# Three-pole moulded case circuit breaker, 400 A

**Who needs it and why**
- Switchboard builders need a hand-operated breaker that protects feeders from overload and short circuit.
- Mid-priced product, 60,000 a year.

**Electrical targets**
- 400 A continuous in 40 °C air; overload setting adjustable down to 280 A.
- Instant trip adjustable from 2,000 to 4,000 A.
- 690 V, 50 Hz, 8 kV impulse; breaks 36 kA at 415 V, to IEC 60947-2.
- At most 90 W lost at 400 A.

**Operation**
- Handle up is on; a trip shows as a position of its own.
- Contact speed must not depend on the hand. The breaker must trip with the handle held on.
- If a contact welds, the handle must not stay at off.
- At most 80 N to operate; survives 150 N at the handle's end.
- 5,000 operations.
- Settings readable in service and sealable.

**Fit**
- Steel mounting plate, four M5 screws at 46.5 × 177 mm.
- Poles 46.5 mm apart; M10 terminal holes 180 mm apart, line to load; bars seat 18.8 mm ahead of the plate.
- 30 mm bars or 240 mm² narrow-palm lugs, at most 32 mm wide. Load bars reach 15 mm past their hole, line bars 10 mm. Cable pull 578 N.
- Neighbouring breakers at 142 mm pitch; height at most 230 mm.
- Door's inner face 105 mm ahead of the plate. Only the handle and a surround may pass its 62 × 86 mm opening, centred 108 mm above the lower screws.
- At most 4.5 kg, so one fitter can hold it in place.

**Safety and service**
- No finger contact with live parts from the front; no hot gas toward the operator.
- Room for later accessories, with leads leaving at the sides.

**Making it**
- We are a switchgear maker; assembly is by hand.
- We have no supply of silver-tungsten contacts.

The designer's answer:

**What the terminals leave me**

The board fixes most of the outline. Three poles at 46.5 mm need 139.5 mm, so the body is 140 mm wide, which leaves 2 mm between neighbours. With 12.5 mm beyond each terminal hole it is 205 mm high. The terminal pockets take 23.5 mm at each end. Everything that carries, senses and breaks the current has to fit in the 158 mm between them.

My first choice is one break per pole or two. Two breaks would share the arc voltage. But one reverse-looped conductor with its arc chute takes 38 mm of height, and a second set would land where the overload sensing has to go. The 230 mm limit does not help, because the terminal holes are fixed. I take a single break: chute at the line end, a swinging arm in the middle, the trip unit at the load end.

**Sensing the current**

An electronic trip would save the heaters' loss, but it needs a transformer on each pole, a circuit and a release. At a middle price, and with 90 W allowed, I choose a bimetal for overload and an iron armature for short circuit.

The heater is a brass strip of 20 × 3.04 mm, about 53 micro-ohm, so it gives 400² × 53 µΩ = 8.5 W. I estimate 110 °C in 40 °C air, a rise of 70 K. The standard wants no trip at 1.05 times the setting and a trip at 1.30, which are rises of about 77 and 118 K. The bimetal's free length is 37.3 mm and its thickness 0.91 mm. It moves 20.8×10⁻⁶ × 37.3² / 0.91 = 0.032 mm/K, so the roughly 3.2 mm needed to trip comes at 100 K, inside that band. A screw on each bimetal trims the pole.

One dial slides the trip bar 3.6 mm. Ramps on the bar then change the cold gap from 2 to 0.5 mm for 400 to 280 A. The other dial rocks a second bar, which loads all three armature springs together, from about 5.8 to 8.3 N. The iron is close to saturation at the top setting, so each pole also gets a cone-point screw to set its air gap.

**Opening before the latch can**

The magnetic trip needs an estimated 6 ms to free the latch. A 50 Hz half-wave peaks at 5 ms, so arms fixed rigidly to the crossbar would still be shut at the peak. Each arm is therefore sprung in the crossbar and can fly open 27° by itself. The line conductor doubles back under the contact, so its current runs opposite to the arm's and repels it. A thrown arm would fall shut again, so its tooth drops into the window of a stainless leaf. The opening crossbar presses the leaf off.

Two springs per arm, 12.4 N/mm each and compressed 6.5 mm, act 13 mm from the pivot. At the tips, 55 mm out, that gives 2 × 81 × 13/55 = 38 N. The crossbar travels 2.5° past touch, which is 2.4 mm of wipe.

Eleven nickel-plated steel plates at 3 mm pitch split the arc. Ten gaps at about 25 V add some 250 V a pole. Slotted fibre plates let the gas out toward the line end.

**Speed that the hand cannot spoil**

A handle linked straight to the crossbar would close as slowly as the hand moves. I use a toggle of 27 and 18 mm links, pulled by two springs between the knee and the handle arm. The handle carries the springs' line across the upper pivot and the links snap.

Switched on, the knee rests 10° short of straight against a stop. The springs pull 356 N in all. Their 143 N along the stop's direction beats the 44 N from the lower links, so 99 N holds the knee there.

The upper pivot sits on a cradle, held by a latch with 1.5 mm of bite. When the trip bar frees the latch, the cradle swings away and the contacts open even if the handle is held. The knee stands 6 mm beyond the handle's pivot toward the line end. With a contact welded, the springs therefore pull the handle back to on. Once the crossbar has taken up its wipe, 2.5 of those 6 mm remain.

**Materials and what their processes ask**

- Base, middle cover and the three bars are compression-moulded BMC, which does not melt beside an arc or a 110 °C heater. It needs draft and slides for the pockets. Tongues 8 mm deep in the seam hold gas within each pole.
- Front and accessory covers, side inserts and window are injection-moulded flame-retardant PC; handle, dials and test button are PA6-GF30. They need even walls, and snap hooks with slides.
- Load conductors, straps and arms are stamped copper; line conductors are bent from 31.75 × 4.76 mm bar. All are silver plated. Away from the holes, the line bars run at 400/151 = 2.6 A/mm², the load conductors at up to 3.0 and the straps at 3.4.
- Contact tips are sintered silver tin oxide, since silver-tungsten is not available.
- Links, side plates, yokes and armatures are stamped steel. Cradle, latch, knee pin and handle arm are case hardened; the latch faces are ground.
- Pins and rivets are cold headed, insulating sheets die cut.

Bought parts are the braids, screws, nuts, heater rivets and the O-rings that hold the dials by friction.

**Order of assembly**

Each pole is brazed up outside the case. The arm catches are screwed into the base, then each pole's conductor groups slide in, followed by its arc chute, and the conductors are screwed from behind. One polyester sheet is glued over the whole back. Vent plates, armatures, the setting bar, the armature springs, the trip bar and the contact springs follow. The mechanism, riveted together with the crossbar, drops in as one unit. The middle cover closes the poles. Handle, dials and test button go on, and each pole is calibrated through openings in the deck. Fibre covers are glued over the outer two. Side inserts, front cover, accessory cover and window finish it.

**Check against the brief**

- *Width, height:* met, 140 and 229 mm: the rear sheet reaches 12 mm past each end of the 205 mm case.
- *Door:* met as drawn, with 0.5 mm to spare; the tolerances of base, middle cover, front cover and window must fit within it. The window's rib reaches 104.5 mm. The surround, 58.6 × 82.3 mm, passes the opening with at least 1.7 mm a side.
- *Screws, pole pitch, terminals, bar ends:* met, at 46.5 × 177, 46.5 and 180 mm. Load bars have 15.5 mm past their hole and line bars 11 mm, in slots over 32.6 mm wide; the rear sheet lies flush, so the bar seats stay at 18.8 mm.
- *Mass:* estimated 3.9 kg; to be weighed.
- *Cable pull:* 578 N on two M4 screws is 33 MPa in shear and 21 MPa on the moulding; to be tested.
- *Handle effort:* estimated 61 N; to be tested.
- *150 N at the handle:* the M3 handle screw sees 150 × 39/10.2 = 570 N, about 114 MPa; to be tested.
- *Handle up for on, snap action, trip with the handle held, tripped position, welded contact:* met by geometry; to be proved on samples.
- *400 A continuous and loss:* estimated 25 W a pole, 75 W in all; loss and temperatures to be measured.
- *Overload and instant settings:* to be calibrated and tested pole by pole. The span from 2,000 to 4,000 A isn't shown: the armature springs' load rises only 1.4 times, and unsaturated iron would pull four times as hard. The saturated pull must be worked out before the springs are fixed.
- *5,000 operations:* to be tested.
- *690 V, and 36 kA at 415 V:* to be tested; the 36 kA is my main doubt. Silver tin oxide may erode too much; the 2.5 mm tips would then have to be thicker.
- *8 kV between poles:* the armatures and splitter tabs of neighbouring poles are 8.1 mm apart with a moulded wall between. The mechanism's feet come within 5.2 mm of the outer braids, behind a thinner wall; to be tested.
- *8 kV to the steel plate:* to be tested. The pockets are open at the back and a terminal nut sits under 6 mm from the plate, where IEC 60947-1 asks for 8 mm of air. So a polyester sheet of 136 × 229 × 0.5 mm covers the whole back and reaches 12 mm past both ends. A loose sheet would move the breaker and its bar seats forward by its own thickness, and above 0.5 mm the window would touch the door; this one is let into the base, flush. The ways round it are 68 − 58.8 = 9.2 mm from an outer conductor screw to the side edge, 23.25 − 3 − 8 = 12.2 mm from a nut to a mounting hole and 12.5 + 12 − 9.2 = 15.3 mm from a nut past the end.
- *Finger safety:* the handle's shield and wings lap the walls round the mechanism; to be tested. The mechanism counts as live: its latch passes about 2 mm from the middle pole's braid. Protection is weaker with the accessory cover off. The ways in are then 21.1 − 17.6 = 3.5 mm beside the shield, about 5 mm at its ends and 99.5 − 89 = 10.5 mm under the front cover's shelf, all narrower than the 12 mm test finger; to be tested with the cover off, in every handle position. A thin tool still gets in, so the supply must be off before that cover is removed. At the terminals the 10.5 mm holes keep the finger out, but bars and lugs beyond the case ends are bare: shrouds must be added, and only their sockets are drawn.
- *Gas:* led to the line end; to be tested. The seam has tongues but no gaskets.
- *Settings:* sealable, met: the window takes a seal wire. Readable, met in part: each dial points to ticks for least, middle and most. The front cover is to be pad-printed beside the outer ticks, under the window, with 280 and 400 A for overload and 2,000 and 4,000 A for instant trip; the print isn't in the model yet. The middle ticks' figures wait for the calibration tests.
- *Accessories:* bays, side slots and knock-outs are there, but no fittings yet.
- *Price:* not costed; the hand assembly time for 60,000 a year is still to be worked out.

design.py (build123d, millimetres) builds the pieces and their assembly, and ends with product, the parts list, where each made piece names the folder of its shop programs. Its other words: bodies: what moves as one, the first standing still; joins: how the copies of a body hold; joints: a tree, each at 0 in the pose drawn; holds_by: the pair that keeps a setting, or hand, or load; stops: copies that meet at the end of a range; loops: pins that close a linkage; followers: pushed along until they touch; springs: their two ends; order: each copy with the way it comes from, and how far; show: about six seconds of the product at work; stands: false if it is held, hung or bolted down; mounted: what a wall, door or bench holds; pushed: stays until it is moved on; bends: pressed aside as the other moves; yearly: how many are made in a year; spec: the ratings, loads, sizes and flows of such a product; turn: leaves its place by turning. Part 1 of 2:

FILE: design.py
"""Three-pole moulded case circuit breaker, 400 A, with a thermal-magnetic trip; it stands switched on.

Sizes run across (x), up from the load end (height) and forward from the mounting face (depth).
Mouldings lie on their backs, with y the height and z the depth; a point of the mechanism is (height, depth).
"""
from math import acos, atan2, cos, degrees, dist, radians, sin, tan

from build123d import *


def step(point, length, angle):
    """The point that lies so far away, at an angle."""
    return point[0] + length * cos(radians(angle)), point[1] + length * sin(radians(angle))


def bearing(start, end):
    return degrees(atan2(end[1] - start[1], end[0] - start[0]))


def turned(point, angle, about=(0, 0)):
    return step(about, dist(about, point), bearing(about, point) + angle)


def seen_from(origin, point):
    return point[0] - origin[0], point[1] - origin[1]


def swing(pivot, point, anchor, link):
    """How far a point turns clockwise about a pivot until it lies one link from the anchor."""
    arm, span = dist(pivot, point), dist(pivot, anchor)
    corner = degrees(acos((arm**2 + span**2 - link**2) / (2 * arm * span)))
    return bearing(pivot, point) - bearing(pivot, anchor) + corner


# Case
WIDTH, HEIGHT, DEPTH, PITCH = 140, 205, 103.5, 46.5
HALF, SIDES, POLES = WIDTH / 2, (-1, 1), (-PITCH, 0, PITCH)
DRAFT, SHUT_OFF, WALL, PLAY = 0.6, 3.5, 2.5, 0.2
CASE, FLANGE, LEDGE, SURROUND = 86.5, 91, 101, 107  # depths of the steps on the front
SEAM, ROOF, TOP_SEAM = 51, 59, 64.5  # depths of the seam round the base
RAISED, LID = (22.5, 182.5), (69, 167.5)  # heights of the raised front and of the accessory cover
SEAM_LINE = [(0, CASE), (LID[0] - 0.5, CASE), (LID[0], SEAM), (147, SEAM), (166, ROOF), (179.8, ROOF),
             (180, TOP_SEAM), (HEIGHT, TOP_SEAM)]
TERMINAL, POCKET, LUGS, POCKET_FRONT = 12.5, 23.5, 50, 72.5
TERMINALS = [(x, h) for x in POLES for h in (TERMINAL, HEIGHT - TERMINAL)]
MOUNTS = [(s * PITCH / 2, h) for s in SIDES for h in (14, HEIGHT - 14)]  # for ISO 4762 M5 panel screws
CORNERS = [(s * 62.3, h) for h in (12, 197.5) for s in SIDES]
SHROUD_HOLES = [(s * 32, h) for s in SIDES for h in (7, HEIGHT - 7)]
BARRIERS = [(k * PITCH / 2, h) for k in (-3, -1, 1, 3) for h in (3.5, HEIGHT - 3.5)]
KNOCKOUTS = [(127, 139.5, 94), (144.5, 165.5, 94), (176, 180, 94)]  # from, to, depth
INSERT, INSERT_HALF, INSERT_TOP, INSERT_T = 90, 19.5, 98, 2.8  # the insert in each flank
LID_SCREW, LID_NOTCH, BUTTON = (-48, 150), (75, 81.5), (61.5, 79.5)
WINDOW, WINDOW_HALF, WINDOW_T, WINDOW_HOOK, LID_HOOK = (24, 68), 66, 1.5, 58.5, 118.5
CEILING, CATCH_X, CATCH_DEPTH, HOOK_END, BARB_HALF, DECK = 99.5, 65.5, 94, 91, 6, CASE + WALL
CHAMBER, CHAMBER_HALF, FLOOR, BOSS_X = (26, 179), 20.3, 7, 31.5
BAY_X, BAY_FLOOR, LID_BOSS, MOUNT_SEAT, LAP = 23, ROOF + WALL, 98.5, 72, 8
COVER_SCREWS, COVER_GRIP = [(27, 121.5, SEAM), (31, 184, TOP_SEAM), (62, 184, TOP_SEAM)], 7.5  # x, height, seam
SHEET = (136, 229, 0.5)  # let into the back, it reaches past both ends of the case
OVERHANG = (SHEET[1] - HEIGHT) / 2  # the assembly is raised by this, so that the sheet's lower end is at zero
NUT_SEAT, BAR_END, BAR_ROOM = (16.3, 8.8), TERMINAL + 15.5, 40  # for ISO 4032 M10 nuts and DIN 43673 bar ends
HATCH, HATCH_RIM = ((-10, 14), (50.5, 67.5)), 3  # over each calibration screw
SEAL_EYE, NAIL_RECESS, SEAL_SPAN, SEAL_FLOOR = (44.5, 49), (53, 60.5), (60, 65), 97.5

# Current path
BAR_T, BAR_R, PAD, PAD_W, PAD_END, STUD_HOLE = 4.76, 4, 14, 31.75, 2, 10.5  # pads for M10 lugs
LINE_END, PAD_CORNER, PAD_EDGE, DIMPLE_D = HEIGHT - 1, 4, 1.5, 2.6
DIMPLES = [(s * 12.5, 199.5) for s in SIDES]
UPRIGHT, STRAP_W, STRAP = 36.5, 25, (53, 90)
HEATER_W, HEATER_R, HEATER_FACE, HEATER_TOP, HEATER_END = 20, 2.5, 51.4, 38.2, 64
HEATER_RIVETS = [(s * 3.9, 25) for s in SIDES]
LOOP, LOOP_FLOOR, LOOP_END, JOGGLE, JOGGLE_ANGLE = 147, 4, 164, 170, 60  # the line conductor's reverse loop
LOOP_TOP, JOGGLE_FOOT = LOOP_FLOOR + 2 * (BAR_R + BAR_T), JOGGLE - (PAD - LOOP_FLOOR) / tan(radians(JOGGLE_ANGLE))
TIP_T, TIP_HALF, CONTACT, ARM_T = 2.5, 6, 157, 7.94
SHAFT = (102, 24)  # the axis of crossbar and arms
BRAID_W, BRAID_T, BRAID_ARCH, BRAID_R, BRAID_END = 24, 8, (-25.25, 3), 3.75, 45  # from the arm's pivot
LOAD_SCREWS, LINE_SCREWS = ([(s * 8.5, h) for s in SIDES] for h in (30, 175))
STRAP_SCREWS, SCREW_SEAT = [(s * 6, 83.5) for s in SIDES], 3.5
BEDS = [(LOAD_SCREWS, PAD), (STRAP_SCREWS, FLOOR), (LINE_SCREWS, PAD)]
OPENING, WIPE, BLOW = 22, 2.5, 27  # the crossbar's turn and overtravel, and how far a fault throws an arm
DRUM_R, JOURNAL_R, SLOT_HALF, NOSE_HALF, NOSE_ROOF, NOSE_END, HEEL = 15, 8, 4.6, 14.5, 17, 30, 6
SPRING_SEAT, SEAT_X, SEAT_PEG = (13, -10), 8.2, (4.8, 1.1)  # on each side of an arm, from its pivot
CONTACT_SPRING = (1.4, 7.8, 30)  # wire, outside, length
LEAF, LEAF_HALF, LEAF_T, LEAF_ROOT, LEAF_BED = (96.5, 127), 9, 0.46, 120, 10  # it catches a thrown arm
LEAF_SCREWS, LEAF_BITE, LEAF_PRESS = [(s * 4.5, 123.5) for s in SIDES], 1.2, 2.2
BAFFLE, CHUTE, CHUTE_HALF, FIBRE_T, TAB_PITCH = (147.2, 149.8), (150, 176.5), 17.7, 1.5, 5.6
SPLITTERS = [25.5 + 3 * k for k in range(11)]

# Mechanism
THIN, MEDIUM, THICK, STRIP, BIMETAL_T = 1.52, 1.9, 3.04, 1.21, 0.91
BEND_R, PIN, EYE, TENON, TENON_HOLE, HEAD = 1.5, 5, 5.1, 4, 4.1, (7.5, 2)
ON, TRIPPED, OFF, RESET = 27, 10, -16.5, -19  # the handle's lean toward the line end
# The knee stands so far beyond the hub that, with a contact welded, the springs pull the handle back to on
HUB, KNEE, CRADLE, LATCH, LINK, LOWER_LINK = (116, 55), (122, 54.5), (141, 74.5), (75.5, 47), 27, 18
ELBOW, CRANK = step(KNEE, LINK, 90), step(KNEE, LOWER_LINK, -80)  # the springs hold the knee just short of straight
ARM_HALF, ARM_TOP, ARM_BEND_R, ARM_COLLAR, FRAME_HALF = 16.3, 46, 2.3, 1.2, 18
SPACER = (0.6, 6.35, FRAME_HALF - THICK / 2 - PLAY)
BRIDGE = (-12, 10.24)  # switched on, the arm's edge lies on the cradle's spacers
HOOK_AT, HOOK_HOLE, HOOK_BAR, NOTCH_R, RESET_R, RESET_LAG = 3, 4.4, 3.6, 1, 32.5, 28.5
CRADLE_LEDGE, BITE = (85, 66), 1.5
ANCHOR = step(step(HUB, ARM_TOP, 90 - ON), HOOK_AT, -ON)
RESET_PIN = step(HUB, RESET_R, 90 - ON + RESET_LAG)
FOLD = swing(ELBOW, KNEE, turned(CRANK, OPENING, SHAFT), LOWER_LINK)
THROW = swing(CRADLE, KNEE, turned(CRANK, OPENING, SHAFT), LOWER_LINK)
RELATCH = 1.8  # the reset takes the cradle about this far past the latch
UPPER_X, SPRING_X, LOWER_X, COLLAR, CRANK_STUD = 1.65, 9.8, 14.95, 7, 6.2
FEET, FOOT_SEAT, FOOT_HALF, FOOT_SCREW_X, FOOT_END = (75.5, 130.5), 37.8, 4.75, 25.5, 29.3
HOOKS = step(KNEE, 3.7, bearing(ANCHOR, KNEE)), step(ANCHOR, 1.6, bearing(KNEE, ANCHOR))  # the middle of the wire
MAIN_SPRING = (2.4, 12.4, round(dist(*HOOKS), 1))  # its length takes in the hooks
FULL_LOOP, HALF_LOOP = 9.2, 5.3  # from the coils to the middle of each hook's wire
COIL_WIRE, COIL_R, COIL_PITCH, COIL_TURNS, COIL_LEG, COIL_BEND, COIL_TOE, COIL_SET = 0.8, 3.8, 1.8, 7, 8, 1.2, 2, 107

# Handle
SHIELD_R, SHIELD_GAP, SHIELD_ENDS, GRIP_R, GRIP_HALF = 50, 0.6, (35, 150), 85, 15.5
WINGS, WING_HALF = (60, 128), 26  # they lap the walls round the mechanism, which counts as live

# Trip unit
DIALS, DIAL_D, THERMAL_SET, DIAL_SWEEP = [(s * 17.3, 33.5) for s in SIDES], 8, 25, 130
ECCENTRIC, CRANK_D, DIAL_SEAT, DIAL_FLANGE = 2, 3.5, 97.4, 1.8
RING_SEAT, BUTTON_SEAT, PUSH = (10.4, 1.9), 99, 4.1  # the ring is squeezed by a fifth
TRIP_BAR, SETTING_BAR, BAR_D, TRIP_TURN = (46, 81), (30.5, 68), 6, 10
SLIDE, BAR_HALF, BEARING_X = ECCENTRIC * cos(radians(THERMAL_SET)), 66.1, 23.8
CATCH_REACH, CATCH_LEAN, CATCH_SIZE, LATCH_TURN = 13, 25, (10, 12), 5.5
ARMATURE, ARMATURE_TURN, TAIL_X, STRIKE, SPRING_DEPTH = (60, FLOOR), 9, -12, 70, 59
ARMATURE_SET, SADDLE_PLAY, SADDLE_BACK = 4, 0.3, 45  # the armature's lean at rest, and the saddle that it rocks in
GAP_SCREW, GAP_CONE, GAP_X = (6, 16), 2.25, -13.5  # ISO 4027; the armature's tail rests halfway up its cone
TAIL_EDGE = turned((ARMATURE[0] + THICK, STRIKE), ARMATURE_SET, ARMATURE)
GAP_POINT = (TAIL_EDGE[0] + (GAP_SCREW[0] - GAP_CONE) / 2, TAIL_EDGE[1] - GAP_CONE / 2)
KEEPER_X, KEEPER_SPAN, KEEPER_RAMP = (-19.2, -17), (50, 66), [(59.3, STRIKE + 0.6), (65, STRIKE - 7)]
YOKE_HALF, YOKE_R, YOKE_SPAN, YOKE_POLE, YOKE_BACK = 11.7, 1.6, (13, 32.5), 17, HEATER_FACE - 2 * THICK
SCREW_X, SCREW_TAIL, SCREW_LENGTH, BIMETAL_COLLAR = 4, HEATER_FACE + 4.2, 8, 0.7  # a key passes beside the latch
THERMAL_GAPS = (2, 0.5)  # from the middle of the cold bimetal's screw to the trip bar, at 400 and 280 A
SPRING_ENDS = (SETTING_BAR[0] + WALL / 2, SPRING_DEPTH), turned((ARMATURE[0], SPRING_DEPTH), ARMATURE_SET, ARMATURE)
ARMATURE_SPRING = (0.8, 8, round(dist(*SPRING_ENDS), 1))
RETURN_AT, RETURN_SPRING, LEVER_TOP = (45, 38), (0.5, 5, 14), 84

ADD, CUT, KEEP = Mode.ADD, Mode.SUBTRACT, Mode.INTERSECT


def outline(corners, holes=()):
    """A polygon, in which a third number rounds that corner, with holes (x, y, diameter)."""
    points = [c[:2] for c in corners]
    if sum(a[0] * b[1] - a[1] * b[0] for a, b in zip(points, points[1:] + points[:1])) < 0:
        points.reverse()
    with BuildSketch() as shape:
        Polygon(*points, align=None)
        for x, y, radius in (c for c in corners if len(c) == 3):
            fillet(shape.vertices().sort_by_distance((x, y, 0))[0], radius)
        for x, y, diameter in holes:
            with Locations((x, y)):
                Circle(diameter / 2, mode=CUT)
    return shape.sketch


def mirrored(half):
    return half + [(-c[0], *c[1:]) for c in reversed(half) if c[0]]


def oblong(xs, ys, *radius):
    return [(xs[i], ys[j], *radius) for i, j in ((0, 0), (1, 0), (1, 1), (0, 1))]


def about(middle, half):
    return middle - half, middle + half


def drafted(shape, start, end, draft=DRAFT):
    """A sketch, extruded so that it narrows from one depth to the other."""
    with BuildPart() as piece:
        extrude(shape, abs(end - start), taper=draft)
    return Pos(Z=start) * (piece.part if end > start else piece.part.mirror(Plane.XY))


def block(xs, ys, start, end, mode=ADD, draft=DRAFT):
    add(drafted(outline(oblong(xs, ys)), start, end, draft), mode=mode)


def pegs(places, diameter, start, end, mode=ADD, draft=DRAFT):
    peg = drafted(disc((0, 0), diameter / 2), start, end, draft)
    with Locations(*places):
        add(peg, mode=mode)


def across(shape, xs, mode=ADD):
    """A side view, extruded from one x to the other."""
    extrude(Plane.YZ.offset(min(xs)) * shape, abs(xs[1] - xs[0]), mode=mode)


def both_sides(right):
    return right.part, right.part.mirror(Plane.YZ)


def disc(centre, radius):
    with BuildSketch() as shape:
        with Locations(centre):
            Circle(radius)
    return shape.sketch


def spun(profile):
    with BuildPart() as piece:
        revolve(Plane.XZ * outline(profile), Axis.Z)
    return piece.part


def plate(corners, holes, thickness):
    with BuildPart() as piece:
        extrude(outline(corners, holes), thickness)
    return piece.part


def barrier_slots(start, end):
    """T-slots for the phase barriers, and half of one at each corner."""
    for x, h in BARRIERS:
        block(about(x, 3), about(h, 1.4), start, end, CUT)
        block(about(x, 1.5), (h, 0 if h < POCKET else HEIGHT), start, end, CUT, 0)


def endways(shape, start, length):
    """A view of the end, drafted from a height toward the load end or, with a negative length, the line end."""
    return Pos(Y=start) * Plane.XZ.location * drafted(shape, 0, length)


def terminal_pockets(way):
    """The three at the load end (-1) or line end (1), each with two sockets for a shroud and grooves for a back plate."""
    mouth = mirrored([(12, -1), (12, 4, 0.4), (13, 4), (13, 6), (12, 6, 0.4), (12, PAD - 0.25, 0.4), (16.7, PAD - 0.25),
                      (16.7, LUGS), (9.5, LUGS, 0.4), (9.5, POCKET_FRONT)])
    cuts = [(outline(mouth), POCKET), *((disc((s * 15.5, ROOF), 2.2), 3) for s in SIDES)]
    return [Pos(x) * endways(shape, HEIGHT * (way > 0), way * length) for x in POLES for shape, length in cuts]


def nut_seats(way):
    """Two cheeks behind each pad keep the terminal's nut from turning, and their lips keep it off the panel."""
    flat, back = NUT_SEAT[0] / 2 - 0.1, PAD - NUT_SEAT[1]
    cheek = [(14, back - 1.8), (6.5, back - 1.8), (6.5, back), (flat, back, 0.3), (flat, PAD - 1), (14, PAD - 1)]
    root = HEIGHT * (way > 0) - way * POCKET
    return [Pos(x) * endways(outline([(s * u, *v) for u, *v in cheek]), root, -way * 14) for x in POLES for s in SIDES]


def case_blank():
    """Base and middle cover as one block, with what runs through both."""
    with BuildPart() as case:
        block((-HALF, HALF), (0, HEIGHT), 0, CASE, draft=0)
        add(terminal_pockets(-1) + terminal_pockets(1), mode=CUT)
        barrier_slots(0, LUGS)
        barrier_slots(CASE, LUGS)
        pegs(TERMINALS, STUD_HOLE, CASE, POCKET_FRONT - 1, CUT)
        pegs(MOUNTS, 9.4, CASE, MOUNT_SEAT, CUT)
        pegs(MOUNTS, 7, 0, MOUNT_SEAT, CUT)
        pegs(CORNERS, 4.8, CASE, TOP_SEAM, CUT)
        pegs(CORNERS, 3.4, TOP_SEAM, LUGS + 3, CUT)
        pegs(SHROUD_HOLES, 2.6, CASE, CASE - 7, CUT)
        for s in SIDES:
            across(outline(oblong((190, 195), (0, TOP_SEAM))), (s * (HALF - 0.8), s * HALF), CUT)
    return case.part


def behind_seam():
    return outline([(0, 0), *SEAM_LINE, (HEIGHT, 0)])


def seat(axis, radius, play, bottom):
    """The drafted slot over a journal, or the tongue that closes it."""
    foot, mouth = (radius + play + (depth - axis[1]) * tan(radians(1)) for depth in (bottom, CASE))
    return Pos(axis[0]) * outline(mirrored([(foot, bottom), (mouth, CASE)]))


BEARINGS = [(SHAFT, JOURNAL_R), (TRIP_BAR, BAR_D / 2), (SETTING_BAR, BAR_D / 2)]


def conductor_slots():
    """From the pockets inward: room for the load bar's end, the slot for the load pad, and the gas vent."""
    slots = ((POCKET, POCKET - BAR_END, 0.5, (PAD, BAR_ROOM)), (BAR_END, -3.5, 0.4, (PAD, 22.7)),
             (HEIGHT - POCKET, 3.5, 0.4, (PAD, LUGS - 0.5)))
    return [endways(outline(oblong(about(0, PAD_W / 2 + play), depths)), start, length) for start, length, play, depths in slots]


def load_wall():
    """The chambers' wall steps in round the load bars' ends."""
    return drafted(outline(oblong((-HALF, HALF), (POCKET, BAR_END + WALL + 0.3))), FLOOR, BAR_ROOM + WALL)


def chamber():
    """The room for one pole in the base."""
    start = LOOP - BAR_R - BAR_T - 0.2
    with BuildPart() as trough:  # for the reverse loop
        block(about(0, PAD_W / 2 + 0.4), (start, CHUTE[1]), PAD, LOOP_FLOOR)
        across(outline([(start, LOOP_FLOOR), (JOGGLE_FOOT + 0.5, LOOP_FLOOR), (JOGGLE + 0.5, PAD, BAR_R), (HEIGHT, PAD),
                        (start, CASE)]), (-20, 20), KEEP)
    with BuildPart() as room:
        block(about(0, CHAMBER_HALF), CHAMBER, CASE, FLOOR)
        add(load_wall(), mode=CUT)
        for bed in ((0, UPRIGHT), (CHUTE[0] - 0.5, HEIGHT)):
            block(about(0, 22), bed, FLOOR, PAD, CUT)
        for s in SIDES:  # the armature's saddle, and the rib that keeps the arc chute
            block((s * 15, s * 22), (ARMATURE[0] - 3.5, ARMATURE[0] - SADDLE_PLAY), FLOOR, FLOOR + 2.5, CUT)
            block((s * 17.4, s * 22), (ARMATURE[0] + THICK + SADDLE_PLAY, 68), FLOOR, SADDLE_BACK, CUT)
            block((s * 16.4, s * 22), (BAFFLE[0] - 1, CHUTE[0] - 0.1), FLOOR, ROOF, CUT)
        block(about(0, LEAF_HALF + 1), (LEAF_ROOT, LEAF[1] + 2), FLOOR, LEAF_BED, CUT)  # the arm catch's bed
        block(about(0, 22), (LEAF[1] + 1, LEAF[1] + 1 + WALL), FLOOR, PAD + 1, CUT)  # parts it from the line conductor
        add([trough.part, *conductor_slots()])
        pegs(LEAF_SCREWS, 2.4, LEAF_BED, LEAF_BED - 6.8)
        block((-9, 9), (CHAMBER[1] - 2, HEIGHT - POCKET + 2), TOP_SEAM, LUGS - 1)
        for places, bed in BEDS:
            pegs(places, 4.5, bed - SCREW_SEAT, bed + 0.1)
            pegs(places, 8.4, 0, bed - SCREW_SEAT)
    return room.part


def seam_laps(play):
    """The middle cover's tongues in the seam or, with play, their grooves and rebates in the base."""
    tongues = [(about(PITCH / 2, 1.2 + play), (126.5, 184)),  # between two arc chutes
               ((20.4 - 8 * play, 22.8 + play), (113, 128)),  # between the mechanism and a cover screw
               ((HALF - 3.5 - 5 * play, HALF - 1.7 + play), (71, 178))]  # along the outer wall
    with BuildPart() as laps:
        for xs, (low, high) in tongues:
            block(xs, (low - play, high + play), TOP_SEAM, SEAM - LAP - play)
        across(Pos(Y=-LAP - play) * behind_seam(), (0, HALF), CUT)
    return laps.part


def make_base():
    with BuildPart() as rooms:
        with Locations(*[(x, 0) for x in POLES]):
            add(chamber())
        block(about(0, BEARING_X), (CHAMBER[0], 52), CASE, 74)  # for the dials' cranks
        for s in SIDES:  # bosses for the mechanism's feet
            for span in ((67, 82.5), (117.5, 138)):
                block((s * 22, s * BOSS_X), span, FLOOR, SEAM, CUT)
    with BuildPart() as recesses:  # of the right half
        for h in FEET:
            block((15, FOOT_END + 0.4), about(h, FOOT_HALF + 0.4), SEAM, FOOT_SEAT)
            pegs([(FOOT_SCREW_X, h)], 3, FOOT_SEAT, FOOT_SEAT - 13)
        for x, h, seam in COVER_SCREWS:
            pegs([(x, h)], 3, seam, seam - 12.5)
        add(seam_laps(0.15))
        for axis, radius in BEARINGS:
            across(seat(axis, radius, 0.1, axis[1]) + disc(axis, radius + 0.1), (18, 28))
        across(disc((175.5, 6.5), 3.5), (HALF - 2, HALF))
        for depths in ((13, 21), (68, 72)):
            across(outline(oblong((0, 3), depths)), (HALF - 4.5, HALF))
        for span, depth in (((91.5, 98), 4), ((189, 195), 3)):
            block((-1, HALF + 1), span, 0, depth)
        block((0, SHEET[0] / 2 + 0.5), about(HEIGHT / 2, SHEET[1] / 2), 0, SHEET[2], draft=0)
    with BuildPart() as base:
        add(case_blank())
        across(behind_seam(), (-HALF, HALF), KEEP)
        add(nut_seats(-1) + nut_seats(1))
        add([rooms.part, *both_sides(recesses)], mode=CUT)
    return base.part


def latch_bay():
    """The room under the deck, in the side view."""
    return outline([(0, 0), (73 + CASE * tan(radians(SHUT_OFF)), 0), (73, CASE), (0, CASE)])


def keeper():
    """It holds an armature in its saddle; as the cover goes on, its ramp leads the tail under the gap screw."""
    (_, roof), (foot, depth) = KEEPER_RAMP
    with BuildPart() as rib:
        block(KEEPER_X, KEEPER_SPAN, CASE, depth)
        across(outline([(0, 0), (0, roof), *KEEPER_RAMP, (foot, 0)]), KEEPER_X, CUT)
        for end in (roof, DECK):
            pegs([(GAP_X, GAP_POINT[0])], 2 * GAP_SCREW[0], CASE, end)
    return rib.part


GAP_HOLES, GAP_THREAD = [(x + GAP_X, GAP_POINT[0]) for x in POLES], (KEEPER_RAMP[0][1], CASE - 1.5)


def make_middle_cover():
    inner, skin = HALF - 3.5, (HALF - 2, HALF)
    dome, under_shield = TRIP_BAR[1] + 1.5 + RETURN_SPRING[2], disc(HUB, SHIELD_R - WALL - SHIELD_GAP)
    with BuildPart() as deck:  # over the trip unit
        add(drafted(outline(oblong(about(0, HALF - INSERT_T), (RAISED[0] + WALL + 0.3, 88), 1.2)), CASE, DECK, 0))
        block(about(0, 9.5), (TRIP_BAR[0] - 1, 73), DECK, CASE, CUT, 0)
        pegs(DIALS, 15, DECK, DIAL_SEAT)  # dial bearings, with a stop block each
        pegs(DIALS, DIAL_D + 0.4, DIAL_SEAT, CASE, CUT)
        pegs(DIALS, RING_SEAT[0], DIAL_SEAT, DIAL_SEAT - RING_SEAT[1], CUT, 0)
        pegs(DIALS, RING_SEAT[0] + 0.8, DIAL_SEAT, DIAL_SEAT - 0.5, CUT, 45)
        for dial, middle in zip(DIALS, (0, 90)):
            extrude(Pos(*dial, DIAL_SEAT) * sector(5.8, 7.2, *about(middle, 10)), DIAL_FLANGE)
        for x in POLES:  # a hatch for the calibration key and spanner, and a keeper over each armature
            block([x + edge for edge in HATCH[0]], HATCH[1], DECK, CASE, CUT, 0)
            add(Pos(x) * keeper())
        pegs(GAP_HOLES, GAP_SCREW[0], CASE, STRIKE, CUT, 0)
        pegs(GAP_HOLES, GAP_SCREW[0] + 0.6, DECK, GAP_THREAD[1], CUT)
        pegs([BUTTON], 9, DECK, BUTTON_SEAT - 1.5 - PUSH)  # guides and stops the test button
        pegs([BUTTON], 5.4, BUTTON_SEAT - 1.5 - PUSH, CASE, CUT)
        pegs([RETURN_AT], 16, DECK, dome + 2)  # the dome for the trip bar's spring
        pegs([RETURN_AT], 12, CASE, dome, CUT)
        pegs([RETURN_AT], 3.4, dome, dome - 1.5, draft=10)
    with BuildPart() as tower:  # walls round the mechanism, up to the handle's shield
        block(about(0, BAY_X), (LID[0], BAFFLE[1]), CASE, DEPTH)
        across(under_shield, about(0, HALF), KEEP)
    with BuildPart() as relief:  # for the shield's wings
        block(about(0, WING_HALF + SHIELD_GAP), (73.3, 160), DECK, 80)
        across(under_shield, about(0, HALF), CUT)
    with BuildPart() as tabs:  # of the right half
        add(seam_laps(0))
        for axis, radius in BEARINGS:  # tongues cap the journals
            add(tongue(axis, radius, (20.7 if axis == SHAFT else BEARING_X, 26.2), SEAM if axis == SHAFT else CASE))
        for low, high, top in KNOCKOUTS:  # they are broken out for the accessories' leads
            block((inner, HALF), (low, high), CASE, top)
    with BuildPart() as recesses:  # of the right half
        block((BOSS_X, 66), (LID[0] - 3, 85), LUGS, CASE)
        block((BOSS_X, inner), (88, BAFFLE[0]), LUGS, ROOF)
        block((BAY_X, inner), (88, 176), CASE, BAY_FLOOR)  # accessory bay
        for x, h, seam in COVER_SCREWS:
            pegs([(x, h)], 7.2, BAY_FLOOR if seam == SEAM else CASE, seam + COVER_GRIP)
            pegs([(x, h)], 3.9, seam + COVER_GRIP, seam)
        for h, depths in ((184, (69.5, CASE)), (142.5, (61, CASE)), (107, (61, CASE))):
            across(outline(oblong(about(h, 0.7), depths)), skin)
        for h in (88.5, 192.5):
            across(disc((h, 83), 2.2), skin)
    with BuildPart() as rooms:  # over the arc chutes, and round the mechanism
        block(about(0, 21.1), (72, BAFFLE[0] + 0.4), DEPTH, LUGS)
        across(latch_bay(), about(0, HALF), CUT)
        with BuildPart():
            block(about(0, 20.5), (LID[0] - 3, 80), LUGS, CASE)
            across(latch_bay(), about(0, HALF), KEEP)
        for x in POLES:
            block(about(x, 20), (BAFFLE[1], CHAMBER[1] - 0.3), LUGS, ROOF)
            block(about(x, SLOT_HALF + 1), about(BAFFLE[0], 4), LOOP_TOP, ROOF)  # the roof stops a thrown arm
        block(about(0, 20), (BAFFLE[1], 176), CASE, BAY_FLOOR - 0.5)
    with BuildPart() as cover:
        add(case_blank())
        across(behind_seam(), (-HALF, HALF), CUT)
        add([deck.part, tower.part, *both_sides(tabs)])
        for x in POLES:  # a baffle shuts each arc chamber off from the mechanism
            block(about(x, 16.5), BAFFLE, SEAM + 2, LOOP_TOP + 1)
        add([rooms.part, relief.part, *both_sides(recesses)], mode=CUT)
        for s in SIDES:  # a post backs each side insert
            block((s * 63, s * (HALF - INSERT_T + 0.25)), about(INSERT + 5, 2), BAY_FLOOR, INSERT_TOP - 1)
        pegs([LID_SCREW], 9.5, BAY_FLOOR, LID_BOSS)
        pegs([LID_SCREW], 3, LID_BOSS, LID_BOSS - 12.5, CUT)
    return cover.part


def sector(inside, outside, start, end):
    with BuildSketch() as shape:
        Circle(outside)
        Circle(inside, mode=CUT)
        add(outline([(0, 0), *(step((0, 0), 2 * outside, angle) for angle in (start, (start + end) / 2, end))]), mode=KEEP)
    return shape.sketch


def tongue(axis, radius, xs, root):
    with BuildPart() as cap:
        block(xs, about(axis[0], 2 * radius), root, axis[1])
        across(seat(axis, radius, -0.25, axis[1] + 0.7 * radius) - disc(axis, radius + 0.1), xs, KEEP)
    return cap.part


def seal_tunnel():
    """A seal wire passes under the bridge between the eye and the nail recess, and over the window's rib."""
    return drafted(outline(oblong((SEAL_EYE[1] - PLAY, NAIL_RECESS[0] + PLAY), (SEAL_SPAN[0] + 0.5, SEAL_SPAN[1] - 0.5))),
                   SEAL_FLOOR - 1.5, CEILING + 0.5)


def flank_notches():
    """In the front cover, for the side inserts and the knock-outs."""
    with BuildPart() as notches:
        for start, end, top in [(*about(INSERT, INSERT_HALF), INSERT_TOP), *KNOCKOUTS]:
            lean = (top + PLAY - CASE) * tan(radians(SHUT_OFF))
            block((HALF - 4.5, HALF + lean), (start - PLAY - lean, end + PLAY + lean), CASE, top + PLAY, draft=SHUT_OFF)
    return both_sides(notches)


def make_side_insert():
    """It closes an accessory slot, and its ears lie behind the front cover's wall. x is the depth, z points outward."""
    high, face = INSERT_TOP - CASE, INSERT_T - 0.5
    foot = INSERT_HALF + high * tan(radians(SHUT_OFF))
    with BuildPart() as insert:
        add(drafted(outline([(0, -foot), (high, -INSERT_HALF), (high, INSERT_HALF), (0, foot)]), 0, face))
        for s in SIDES:
            block((WALL + 0.5, high - 0.5), (s * (INSERT_HALF - 2), s * (INSERT_HALF + 2)), 0, -1.5)
        block((0.6, 8.5), (INSERT_HALF - 1.5, INSERT_HALF - 0.1), face, INSERT_T, draft=10)  # a rib for the nail
        block((1.2, 8), about(12, 0.8), face, 0, CUT)  # a slot for flat leads
        block((-1, 3.5), (-17.5, -8), face, face - 1, CUT)  # a recess, with a hole to prise by
        block((1.2, 3), (-17, -15.5), face - 1, 0, CUT)
        block((5.8, 7.2), (-17, -14), face, face - 0.5, CUT)
    return insert.part


def make_front_cover():
    low, high = RAISED[0] + WALL, RAISED[1] - WALL
    face = DEPTH - WINDOW_T
    with BuildPart() as hollow:
        block(about(0, HALF - WALL), (low, high), CASE, CEILING)
        fillet(hollow.edges() - hollow.edges().group_by(Axis.Z)[0], WALL / 2)
    with BuildPart() as brow:  # keeps the wall even above the lid
        block(about(0, CATCH_X), (LID[1] + WALL, high - 1.6), CEILING - 1, LEDGE)
        fillet(brow.edges() - brow.edges().group_by(Axis.Z)[0], WALL / 2)
    with BuildPart() as cover:
        extrude(Pos(Z=CASE) * outline(oblong((-HALF, HALF), (0, HEIGHT))), FLANGE - CASE, taper=DRAFT)
        chamfer(cover.edges().group_by(Axis.Z)[-1], 1)
        block((-HALF, HALF), RAISED, CASE, LEDGE)
        block(about(0, HALF - 2), (RAISED[0] + PLAY, RAISED[1] - PLAY), LEDGE, DEPTH)
        chamfer(cover.edges().group_by(Axis.Z)[-1], 0.5)
        block((-HALF, HALF), (HEIGHT - 3, HEIGHT), FLANGE, FLANGE - 1.5, CUT, 0)
        add([hollow.part, brow.part, *flank_notches()], mode=CUT)
        block((-HALF, HALF), LID, DEPTH, LEDGE, CUT, 0)
        block(about(0, CATCH_X), (LID[0] + 2, LID[1] - 2), LEDGE, CEILING, CUT, 0)
        block(about(0, WING_HALF), (LID[0], 85), CEILING, LEDGE, draft=0)  # covers the latch when the lid is off
        block(about(0, WINDOW_HALF), (WINDOW[0], LID[0]), DEPTH, face, CUT, 0)
        for s in SIDES:
            block((s * (HALF - 1.5), s * HALF), LID_NOTCH, LEDGE, LEDGE - 1.5, CUT, 0)  # notch to prise the lid off
            for h in (WINDOW_HOOK, LID_HOOK):  # ledges for the snap hooks
                block((s * CATCH_X, s * 68), about(h, BARB_HALF + 0.7), CEILING, CATCH_DEPTH)
            block((s * (CATCH_X - 2.4), s * CATCH_X), about(WINDOW_HOOK, BARB_HALF + 0.5), face, CEILING, CUT, 0)
        with BuildSketch(Plane.XY.offset(CASE)):  # the flanges are cored from behind
            with Locations((0, RAISED[0] / 2 + 0.8), (0, HEIGHT - RAISED[0] / 2 - 0.8)):
                Rectangle(WIDTH - 2 * WALL, RAISED[0] - 5)
            for places, radius in ((TERMINALS, 6.8), (MOUNTS, 6), (SHROUD_HOLES, 3.1), (CORNERS, 5.6)):
                with Locations(*places):
                    Circle(radius, mode=CUT)
            with Locations(*BARRIERS):
                Rectangle(9, 6.4, mode=CUT)
                Rectangle(1.5, 2 * RAISED[0], mode=CUT)
        extrude(amount=FLANGE - CASE - WALL, mode=CUT)
        barrier_slots(FLANGE, CASE)
        for places, diameter in ((TERMINALS, STUD_HOLE), (MOUNTS, 9), (SHROUD_HOLES, 3.2), (CORNERS, 4.3)):
            pegs(places, diameter, FLANGE, CASE, CUT)
        pegs(CORNERS, 8, FLANGE, CASE + 1.5, CUT)
        pegs(DIALS, DIAL_D + 0.3, face, CEILING, CUT, 0)
        for dial, middle in zip(DIALS, (180, 90)):  # ticks: least, middle, most
            for angle in (middle - DIAL_SWEEP / 2, middle, middle + DIAL_SWEEP / 2):
                extrude(Pos(*dial, face) * Rot(Z=angle) * outline(oblong((5, 7), about(0, 0.3))), -0.3, mode=CUT)
        block((SEAL_EYE[0] - 1.5, NAIL_RECESS[1] + 1.5), (SEAL_SPAN[0] - 1.5, SEAL_SPAN[1] + 1.5), CEILING, SEAL_FLOOR - 1.5)
        for xs in (SEAL_EYE, NAIL_RECESS):
            block(xs, SEAL_SPAN, face, SEAL_FLOOR, CUT)
        add(seal_tunnel(), mode=CUT)
    return cover.part


def snap_hooks(height, root):
    """The barbs hold by a 45 degree face, so that they can be prised out again."""
    for s in SIDES:
        block((s * (CATCH_X - 1.4), s * (CATCH_X - 0.1)), about(height, BARB_HALF + PLAY), root, HOOK_END)
        barb = [(s * (CATCH_X - 0.5), CATCH_DEPTH + 0.5), (s * (CATCH_X + 0.7), CATCH_DEPTH - 0.7),
                (s * (CATCH_X + 0.7), CATCH_DEPTH - 1), (s * (CATCH_X - 0.5), HOOK_END)]
        extrude(Plane.XZ.offset(-height) * outline(barb), BARB_HALF, both=True)


def handle_well(wall):
    sections = [(SURROUND, 16.4, 84.5, 151.2), (DEPTH, 16.3, 86.5, 149.4), (92, 16.1, 92, 143.7)]  # depth, half width, from, to
    with BuildPart() as well:
        loft([Pos(Z=depth) * outline(oblong(about(0, half + wall), (low - wall, high + wall)))
              for depth, half, low, high in sections], ruled=True)
    return well.part


def make_accessory_cover():
    with BuildPart() as lid:
        block(about(0, HALF - 2), (LID[0] + 0.3, LID[1] - 0.4), LEDGE, DEPTH, draft=0)
        chamfer(lid.edges().group_by(Axis.Z)[-1], 0.5)
        extrude(Pos(Z=DEPTH) * outline(oblong((-29.3, 29.3), (81, 163.3), 1.5)), SURROUND - DEPTH, taper=3)
        chamfer(lid.edges().group_by(Axis.Z)[-1], 0.4)
        block((-26.8, 26.8), (83.5, 160.8), LEDGE, SURROUND - WALL, CUT)
        add(handle_well(2))
        add(handle_well(0), mode=CUT)
        block((-16.5, 16.5), (86.9, 88.7), 99, 102.3)  # a step in the well's lower end
        across(disc(HUB, SHIELD_R + SHIELD_GAP), about(0, WING_HALF + SHIELD_GAP), CUT)
        for s, heights in ((-1, (143.5, 126, 93.5)), (1, (126, 93.5))):  # ticks: on, tripped, off
            for h in heights:
                block((s * 17.5, s * 27.5), about(h, 0.5), SURROUND, SURROUND - 0.3, CUT, 0)
        for h in (LID[0] + 3, LID[1] - 3):  # locating ribs
            for s in SIDES:
                block((s * (WING_HALF + 0.5), s * 50), about(h, 0.75), LEDGE, CEILING)
        snap_hooks(LID_HOOK, LEDGE)
        pegs([LID_SCREW], 10.5, LEDGE, LID_BOSS, draft=0)
        pegs([LID_SCREW], 7.2, DEPTH, DEPTH - 3, CUT)
        pegs([LID_SCREW], 3.9, DEPTH, LID_BOSS, CUT)
        pegs([BUTTON], 7.6, LEDGE, BUTTON_SEAT, draft=0)  # keeps the pressed button in its hole
        for mouth in (DEPTH, BUTTON_SEAT):
            pegs([BUTTON], 5.4, mouth, LEDGE, CUT, 0)
    return lid.part


def make_window():
    face, span = DEPTH - WINDOW_T, (SEAL_SPAN[0] - 0.5, SEAL_SPAN[1] + 0.5)
    with BuildPart() as window:
        block(about(0, WINDOW_HALF - PLAY), (WINDOW[0] + PLAY, WINDOW[1]), face, DEPTH, draft=0)
        block(about(0, WINDOW_HALF - PLAY), (WINDOW[0] + PLAY, WINDOW[0] + 2), DEPTH, DEPTH + 0.8, draft=25)
        snap_hooks(WINDOW_HOOK, face)
        for xs in ((SEAL_EYE[0] - 1, SEAL_EYE[1] + 1), (NAIL_RECESS[0] + 2, NAIL_RECESS[1] + 0.5)):  # a nail gets under its edge
            block(xs, span, DEPTH, face, CUT, 0)
        block((50.5, 52.3), span, DEPTH, DEPTH + 1, draft=10)
    return window.part


def make_handle():
    """About its pivot, with the grip along z."""
    grip = [(-6.8, SHIELD_R - 2), (5.6, SHIELD_R - 2), (5, GRIP_R - 9), (4.6, GRIP_R, 2), (-4.6, GRIP_R, 2),
            (-4.8, GRIP_R - 9)]
    with BuildPart() as handle:
        block(about(0, GRIP_HALF), (-8, 8), SHIELD_R - 2, GRIP_R)
        across(outline(grip), about(0, GRIP_HALF), KEEP)
        extrude(Plane.XZ * outline(mirrored([(GRIP_HALF, 0), (GRIP_HALF, GRIP_R, 2.5)])), 8, both=True, mode=KEEP)
        across(sector(SHIELD_R - WALL, SHIELD_R, *SHIELD_ENDS), (-17.6, 17.6))
        across(sector(SHIELD_R - WALL, SHIELD_R, *WINGS), about(0, WING_HALF))
        across(Rot(Z=ON) * outline([(0, SHIELD_R - 0.3), (1, SHIELD_R + 0.5), (-1, SHIELD_R + 0.5)]), (-18, 18), CUT)
        block((-15, 15), (BRIDGE[0] - 1.7, BRIDGE[1] + 1.7), SHIELD_R - 2.2, ARM_TOP - 1.5)  # sits astride the arm
        block((-16, 16), (BRIDGE[0] - PLAY, BRIDGE[1] + PLAY), ARM_TOP - 1.5, ARM_TOP, CUT, 0)
        for s in SIDES:
            block((s * 5, s * 13), (-3.6, 2.8), ARM_TOP, GRIP_R - 3, CUT, 1.5)
            across(disc((HOOK_AT, ARM_TOP - 3.4), MAIN_SPRING[1] / 2 + PLAY), about(s * SPRING_X, 2), CUT)  # for the hooks
        pegs([(0, 0)], 6.6, GRIP_R, ARM_TOP + 3, CUT)
        pegs([(0, 0)], 3.4, ARM_TOP + 3, ARM_TOP, CUT)
    return handle.part


def make_screw_plug():
    """It covers the handle screw, since the mechanism is not insulated from the middle pole."""
    with BuildPart() as plug:
        pegs([(0, 0)], 6.8, 6, 0, draft=2)
    return plug.part


def make_dial():
    """The crank lies along +x, in line with the slot."""
    top = DEPTH - WINDOW_T - 0.1 - DIAL_SEAT
    with BuildPart() as dial:
        pegs([(0, 0)], 14.4, 0, DIAL_FLANGE, draft=0)
        extrude(sector(5.6, 8, *about(0, DIAL_SWEEP / 2 + 10)), DIAL_FLANGE, mode=CUT)  # its ends meet the stop
        pegs([(0, 0)], DIAL_D, 0, top)
        pegs([(0, 0)], DIAL_D, 0, CASE - DIAL_SEAT)
        pegs([(ECCENTRIC, 0)], CRANK_D, CASE - DIAL_SEAT, 80 - DIAL_SEAT)
        pegs([(ECCENTRIC, 0)], CRANK_D - PLAY, 80 - DIAL_SEAT, 79 - DIAL_SEAT, draft=45)  # its lead-in
        pegs([(-1.3, 0)], 2.8, CASE - DIAL_SEAT, 1.5, CUT)
        block((-3.2, 3.2), about(0, 0.6), top, top - 1.5, CUT)
    return dial.part


def make_test_button():
    collar = BUTTON_SEAT - LEVER_TOP
    with BuildPart() as button:
        pegs([(0, 0)], 7, collar - 1.5, collar, draft=0)
        pegs([(0, 0)], 5, collar, DEPTH - LEVER_TOP)
        pegs([(0, 0)], 5.1, collar - 1.5, 0)
        pegs([(0, 0)], 2.2, 0, collar - 5, CUT)
        pegs([(0, 0)], 1.8, DEPTH - LEVER_TOP, DEPTH - LEVER_TOP - 0.6, CUT, 30)
    return button.part


def make_rear_sheet():
    """It parts the open terminal pockets and the conductor screws from a steel panel."""
    face = oblong(about(0, SHEET[0] / 2), about(HEIGHT / 2, SHEET[1] / 2), 2)
    return plate(face, [(*place, 6) for place in MOUNTS], SHEET[2])


def make_hatch_cover():
    """It seals an outer pole's hatch and gap screw after calibration."""
    spans = (GAP_X - GAP_SCREW[0] / 2 + 1, HATCH[0][1]), HATCH[1]  # a narrower rim there clears the side insert
    return plate(oblong(*((start - HATCH_RIM, end + HATCH_RIM) for start, end in spans), 2), [], FIBRE_T)


def make_line_conductor():
    """It doubles back under the contact, so that a fault current throws the arm open and drives the arc into the chute."""
    outer, lean, end, top = BAR_R + BAR_T, BAR_T * tan(radians(JOGGLE_ANGLE / 2)), LINE_END, PAD + BAR_T
    side = [(end, PAD), (JOGGLE, PAD, BAR_R), (JOGGLE_FOOT, LOOP_FLOOR, outer), (LOOP, LOOP_FLOOR), (LOOP, LOOP_FLOOR + BAR_T),
            (JOGGLE_FOOT - lean, LOOP_FLOOR + BAR_T, BAR_R), (JOGGLE - lean, top, outer), (end, top, PAD_EDGE)]
    with BuildPart() as bar:
        for shape in (outline(side), Pos(LOOP, LOOP_FLOOR + outer) * sector(BAR_R, outer, 90, 270),
                      outline(oblong((LOOP, LOOP_END), (LOOP_TOP - BAR_T, LOOP_TOP)))):
            across(shape, about(0, PAD_W / 2))
        extrude(outline(mirrored([(PAD_W / 2, 0), (PAD_W / 2, end, PAD_CORNER)])), LOOP_TOP + 1, mode=KEEP)
        pegs([(0, HEIGHT - TERMINAL)], STUD_HOLE, PAD, top, CUT, 0)
        pegs(LINE_SCREWS, 4, PAD, top, CUT, 0)
        with Locations(*[(*place, top) for place in DIMPLES]):
            add(spun([(0, 0), (0, -DIMPLE_D / 2), (DIMPLE_D / 2, 0)]), mode=CUT)
    return bar.part


def load_plan(end):
    return mirrored([(PAD_W / 2, PAD_END, 3), (PAD_W / 2, 21, 3), (14, 24, 3), (14, end)])


UPRIGHT_SPAN = (PAD + BAR_T + BAR_R, HEATER_TOP - THICK - HEATER_R)  # where the heater laps it


def make_load_conductor():
    """The pad is screwed to the base ahead of the heater, which so takes no cable forces."""
    side = [(0, PAD), (UPRIGHT + BAR_T, PAD, BAR_R + BAR_T), (UPRIGHT + BAR_T, UPRIGHT_SPAN[1]), (UPRIGHT, UPRIGHT_SPAN[1]),
            (UPRIGHT, PAD + BAR_T, BAR_R), (0, PAD + BAR_T)]
    with BuildPart() as terminal:
        extrude(outline(load_plan(HEATER_FACE), [(0, TERMINAL, STUD_HOLE), *((*place, 4) for place in LOAD_SCREWS)]), HEATER_TOP)
        across(outline(side), about(0, PAD_W), KEEP)
    return terminal.part


def make_heater():
    """Brass, about 53 micro-ohm: 8.5 W at 400 A."""
    outer, back, bed, arch = HEATER_R + THICK, HEATER_FACE - THICK, FLOOR + BAR_T, HEATER_TOP - THICK
    side = [(UPRIGHT, UPRIGHT_SPAN[0]), (UPRIGHT, arch, HEATER_R), (back, arch, HEATER_R), (back, bed, outer), (HEATER_END, bed),
            (HEATER_END, bed + THICK), (HEATER_FACE, bed + THICK, HEATER_R), (HEATER_FACE, HEATER_TOP, outer),
            (UPRIGHT - THICK, HEATER_TOP, outer), (UPRIGHT - THICK, UPRIGHT_SPAN[0])]
    with BuildPart() as heater:
        across(outline(side), about(0, HEATER_W / 2))
        for place in HEATER_RIVETS:
            extrude(Plane.XZ.offset(-HEATER_FACE) * disc(place, 1.55), THICK, mode=CUT)
    return heater.part


def make_strap():
    """From the heater to the braid; the pivot plates are brazed to its edges."""
    return plate(oblong(about(0, STRAP_W / 2), STRAP, 2.5), [(*place, 4) for place in STRAP_SCREWS], BAR_T)


def make_fixed_tip():
    return plate(oblong((-5, 5), about(0, TIP_HALF), 1), [], TIP_T)


def make_moving_tip():
    return plate(oblong((-3.9, 3.9), about(0, TIP_HALF), 1), [], TIP_T)


def make_arc_runner():
    """About the fixed tip, which its fork takes in."""
    half = [(5.2, TIP_HALF + PLAY, 1), (5.2, -3, 1), (10, -3, 1), (10, 10, 2), (6, 19, 1)]
    return plate(mirrored(half), [], MEDIUM)


def angle_section(thickness, radius, foot, rise):
    """An upright leg from x = 0 with a foot toward +x, standing on y = 0."""
    return outline([(0, rise), (0, 0, radius + thickness), (foot, 0), (foot, thickness),
                    (thickness, thickness, radius), (thickness, rise)])


def channel_section(thickness, radius, half, legs):
    """A U with the outside of its back on y = 0 and its legs toward -y."""
    return outline(mirrored([(half + thickness, 0, radius + thickness), (half + thickness, -legs), (half, -legs),
                             (half, -thickness, radius)]))


def make_pivot_plate():
    """About the pivot. It is stainless, so that the current takes the braid and spares the pin."""
    foot = FLOOR - SHAFT[1]
    return plate([(-27, foot, 1), (8, foot, 1), (4.3, 5, 4), (-3.5, 5, 4), (-27, foot + BAR_T, 1)], [(0, 0, TENON_HOLE)], THIN)


ARM_FACE, ARM_TAIL = LOOP_TOP + 2 * TIP_T - SHAFT[1], (BRAID_ARCH[0] + BRAID_R, -2)
LEAF_TOP, HOOD = LEAF_BED + LEAF_T - SHAFT[1], SPRING_SEAT[1] + CONTACT_SPRING[2]  # from the pivot


def make_contact_arm():
    """About its pivot. Thrown fully open, its back lands on the roof and its tooth drops into the arm catch."""
    roof, tip = ROOF - SHAFT[1], about(CONTACT - SHAFT[0], TIP_HALF + 1.5)
    nose, crest, gullet, tooth = (turned(point, -BLOW) for point in
                                  ((52, roof), (32.5, roof), (0, LEAF_TOP + 2), (0, LEAF_TOP - LEAF_BITE)))
    side = [(*ARM_TAIL, 1), (*gullet, 0.8), tooth, (-2, tooth[1], 6), (6, SPRING_SEAT[1], 6), (20, SPRING_SEAT[1], 6),
            (tip[0], ARM_FACE, 6), (tip[1], ARM_FACE, 1), (*nose, 2), (*crest, 6), (37, 12.5, 10), (20, 7, 10),
            turned((0, HEEL), WIPE), (*turned((ARM_TAIL[0] + 0.3, HEEL), WIPE), 1)]
    return plate(side, [(0, 0, EYE)], ARM_T)


def make_braid():
    """About the arm's pivot: the pressed foot on the strap, and the woven arch, which rolls over as the arm turns."""
    bed, outer = FLOOR + BAR_T - SHAFT[1] - BRAID_ARCH[1], BRAID_R + BRAID_T
    leg = [(-outer, 0), (-outer, bed, 4), (1.5, bed), (1.5, bed + 5), (-BRAID_R, bed + 5, 2), (-BRAID_R, 0)]
    with BuildPart() as braid:
        for shape in (outline(leg), sector(BRAID_R, outer, BRAID_END, 180)):
            across(Pos(*BRAID_ARCH) * shape, about(0, BRAID_W / 2))
    return braid.part


def make_braid_end():
    """The same braid's moving end, pressed to a fork that is brazed astride the arm's tail."""
    outer = BRAID_R + BRAID_T
    with BuildPart() as end:
        for shape in (outline(oblong((BRAID_R, outer), (ARM_TAIL[1] - BRAID_ARCH[1], 0))), sector(BRAID_R, outer, 0, BRAID_END)):
            across(Pos(*BRAID_ARCH) * shape, about(0, BRAID_W / 2))
        across(Rot(Z=WIPE) * outline(oblong((BRAID_ARCH[0], 0), about(0, HEEL))), about(0, ARM_T / 2), CUT)
    return end.part


SEAT_FACE, SEAT_PILOT = oblong(about(0, SEAT_X + 4.1), about(0, 4.4), 2), (0, 0, 3)


def make_spring_seat():
    """It is brazed under an arm; a contact spring stands on each half-sheared peg."""
    places = [(s * SEAT_X, 0) for s in SIDES]
    with BuildPart() as piece:
        extrude(outline(SEAT_FACE, [SEAT_PILOT]), MEDIUM)
        pegs(places, SEAT_PEG[0], MEDIUM, MEDIUM + SEAT_PEG[1], draft=0)
        pegs(places, SEAT_PEG[0], 0, SEAT_PEG[1], CUT, 0)
    return piece.part


LEAF_FACE, LEAF_HOLES = oblong(about(0, LEAF_HALF), LEAF, 1), [(*place, 3) for place in LEAF_SCREWS]
LEAF_WINDOW = oblong(about(0, SLOT_HALF + 0.6), (SHAFT[0] - 0.6, SHAFT[0] + 4.5), 0.5)


def make_arm_catch():
    """A leaf: its window holds a thrown arm by the tooth, until the opening crossbar's fingers press it off."""
    with BuildPart() as leaf:
        extrude(outline(LEAF_FACE, LEAF_HOLES), LEAF_T)
        extrude(outline(LEAF_WINDOW), LEAF_T, mode=CUT)
    return leaf.part

def hood_side():
    top = HOOD + 3
    return outline([(0, 0), step((0, 0), DRUM_R - 0.5, 110), (11, top, 4), (NOSE_END - top * tan(radians(SHUT_OFF)), top, 3),
                    (NOSE_END, 0)])


def arm_room():
    """The crossbar's hollow, in which an arm can fly fully open while the crossbar stands closed."""
    radius = CONTACT_SPRING[1] / 2 + 0.5
    back, ahead = about(SPRING_SEAT[0], radius)
    with BuildPart() as hollow:
        loft([Pos(Z=depth) * outline(oblong(about(0, SEAT_X + radius - draft), (back + draft, ahead + lean), 3))
              for depth, draft, lean in ((0, 0, 3.3), (HOOD, 0.22, 0))], ruled=True)  # for the springs
        with BuildPart():
            block(about(0, SLOT_HALF), (-DRUM_R, 2 * NOSE_END), 0, HOOD)
            across(outline([(-8, 0), (-8, HEEL), (13, HOOD), (NOSE_END, HOOD), (NOSE_END, 0)]), about(0, PITCH), KEEP)
        block((-15.6, 15.6), (-DRUM_R - 1, 6.3), 0, HEEL)  # for braid and pivot plates
        across(disc((0, 0), DRUM_R) + hood_side(), about(0, PITCH), KEEP)
        pegs([(s * SEAT_X, SPRING_SEAT[0]) for s in SIDES], 4.6, HOOD, HOOD - 4, CUT, 18)
    return hollow.part


def crossbar_moulding():
    """A hood over each arm: its nose presses the contact springs, and its heel lifts the arm by the tail."""
    top = HOOD + 3
    foot = [turned((x, FLOOR - SHAFT[1]), -OPENING) for x in (-13, -5)]  # meets the floor when open
    toe = [turned((x, LEAF_TOP - LEAF_PRESS + rise), -OPENING) for x, rise in ((-4.3, -0.2), (1, 2.4))]  # presses the arm catch
    with BuildPart() as drum:
        for way in SIDES:
            block((-19.2, 19.2), (-20, 20), 0, way * 20)
        across(disc((0, 0), DRUM_R) + outline([(0, 0), (foot[0][0] - 0.3, 0), *foot]), (-20, 20), KEEP)
        block((-16, 16), (-22, 22), -19, 0, CUT)  # clears the pivot plates and the arm
        block(about(0, BRAID_W / 2 + 1.5), (-22, -12), DRUM_R, HEEL, CUT)  # clears the braid
    with BuildPart() as fingers:
        for s in SIDES:
            block((s * (SLOT_HALF + 0.4), s * LEAF_HALF), (-DRUM_R, 0), HEEL, -20)
        across(outline([(toe[0][0] - 0.4, HEEL), (*toe[0], 0.8), (*toe[1], 1), (toe[1][0] + 0.4, HEEL)]), (-20, 20), KEEP)
    with BuildPart() as bar:
        for x in POLES:  # the middle nose is wider, for the crank studs
            half = NOSE_HALF if x else LOWER_X - PLAY
            with BuildPart():
                across(hood_side(), about(x, half))
                for s in SIDES:  # a tower over each spring
                    block((x + s * 2.5, x + s * 20), (6, SPRING_SEAT[0] + 1), 0, top)
                block(about(x, half), (-8, 2 * NOSE_END), 0, top, KEEP)
                block(about(x, SLOT_HALF), (NOSE_ROOF, 2 * NOSE_END), top, HOOD, CUT)
        with Locations(*[(x, 0) for x in POLES]):
            add(drum.part)
            add(arm_room(), mode=CUT)
            add(fingers.part)
        for s in SIDES:
            across(disc((0, 0), JOURNAL_R), about(s * PITCH / 2, 5))
            block(about(s * FOOT_END, 4.4), about(FEET[1] - SHAFT[0], FOOT_HALF + 0.4), top, 0, CUT)  # lets a side plate in
    return bar.part


def make_crossbar():
    with BuildPart() as bar:
        add(crossbar_moulding())
        across(disc(seen_from(SHAFT, CRANK), EYE / 2), about(0, HALF), CUT)  # the drill passes through the outer noses
    return bar.part


def tab_heights(side):
    return [(CHUTE[1] - CHUTE[0]) / 2 + TAB_PITCH * (k + side / 2) for k in SIDES]


def make_splitter():
    """Its tabs are staggered; every other plate is turned over."""
    length, edges = CHUTE[1] - CHUTE[0], {}
    for s in SIDES:
        edge, tip = s * CHUTE_HALF, s * (CHUTE_HALF + FIBRE_T)
        tabs = [c for h in tab_heights(s) for c in ((edge, h - 1.5), (tip, h - 1.5), (tip, h + 1.5), (edge, h + 1.5))]
        edges[s] = [(s * 6, 16, 3), (s * 8, 0, 1), (edge, 0, 1), *tabs, (edge, length, 1)]
    return plate([(0, 20.5, 1.5), *edges[1], *reversed(edges[-1])], [], THIN)
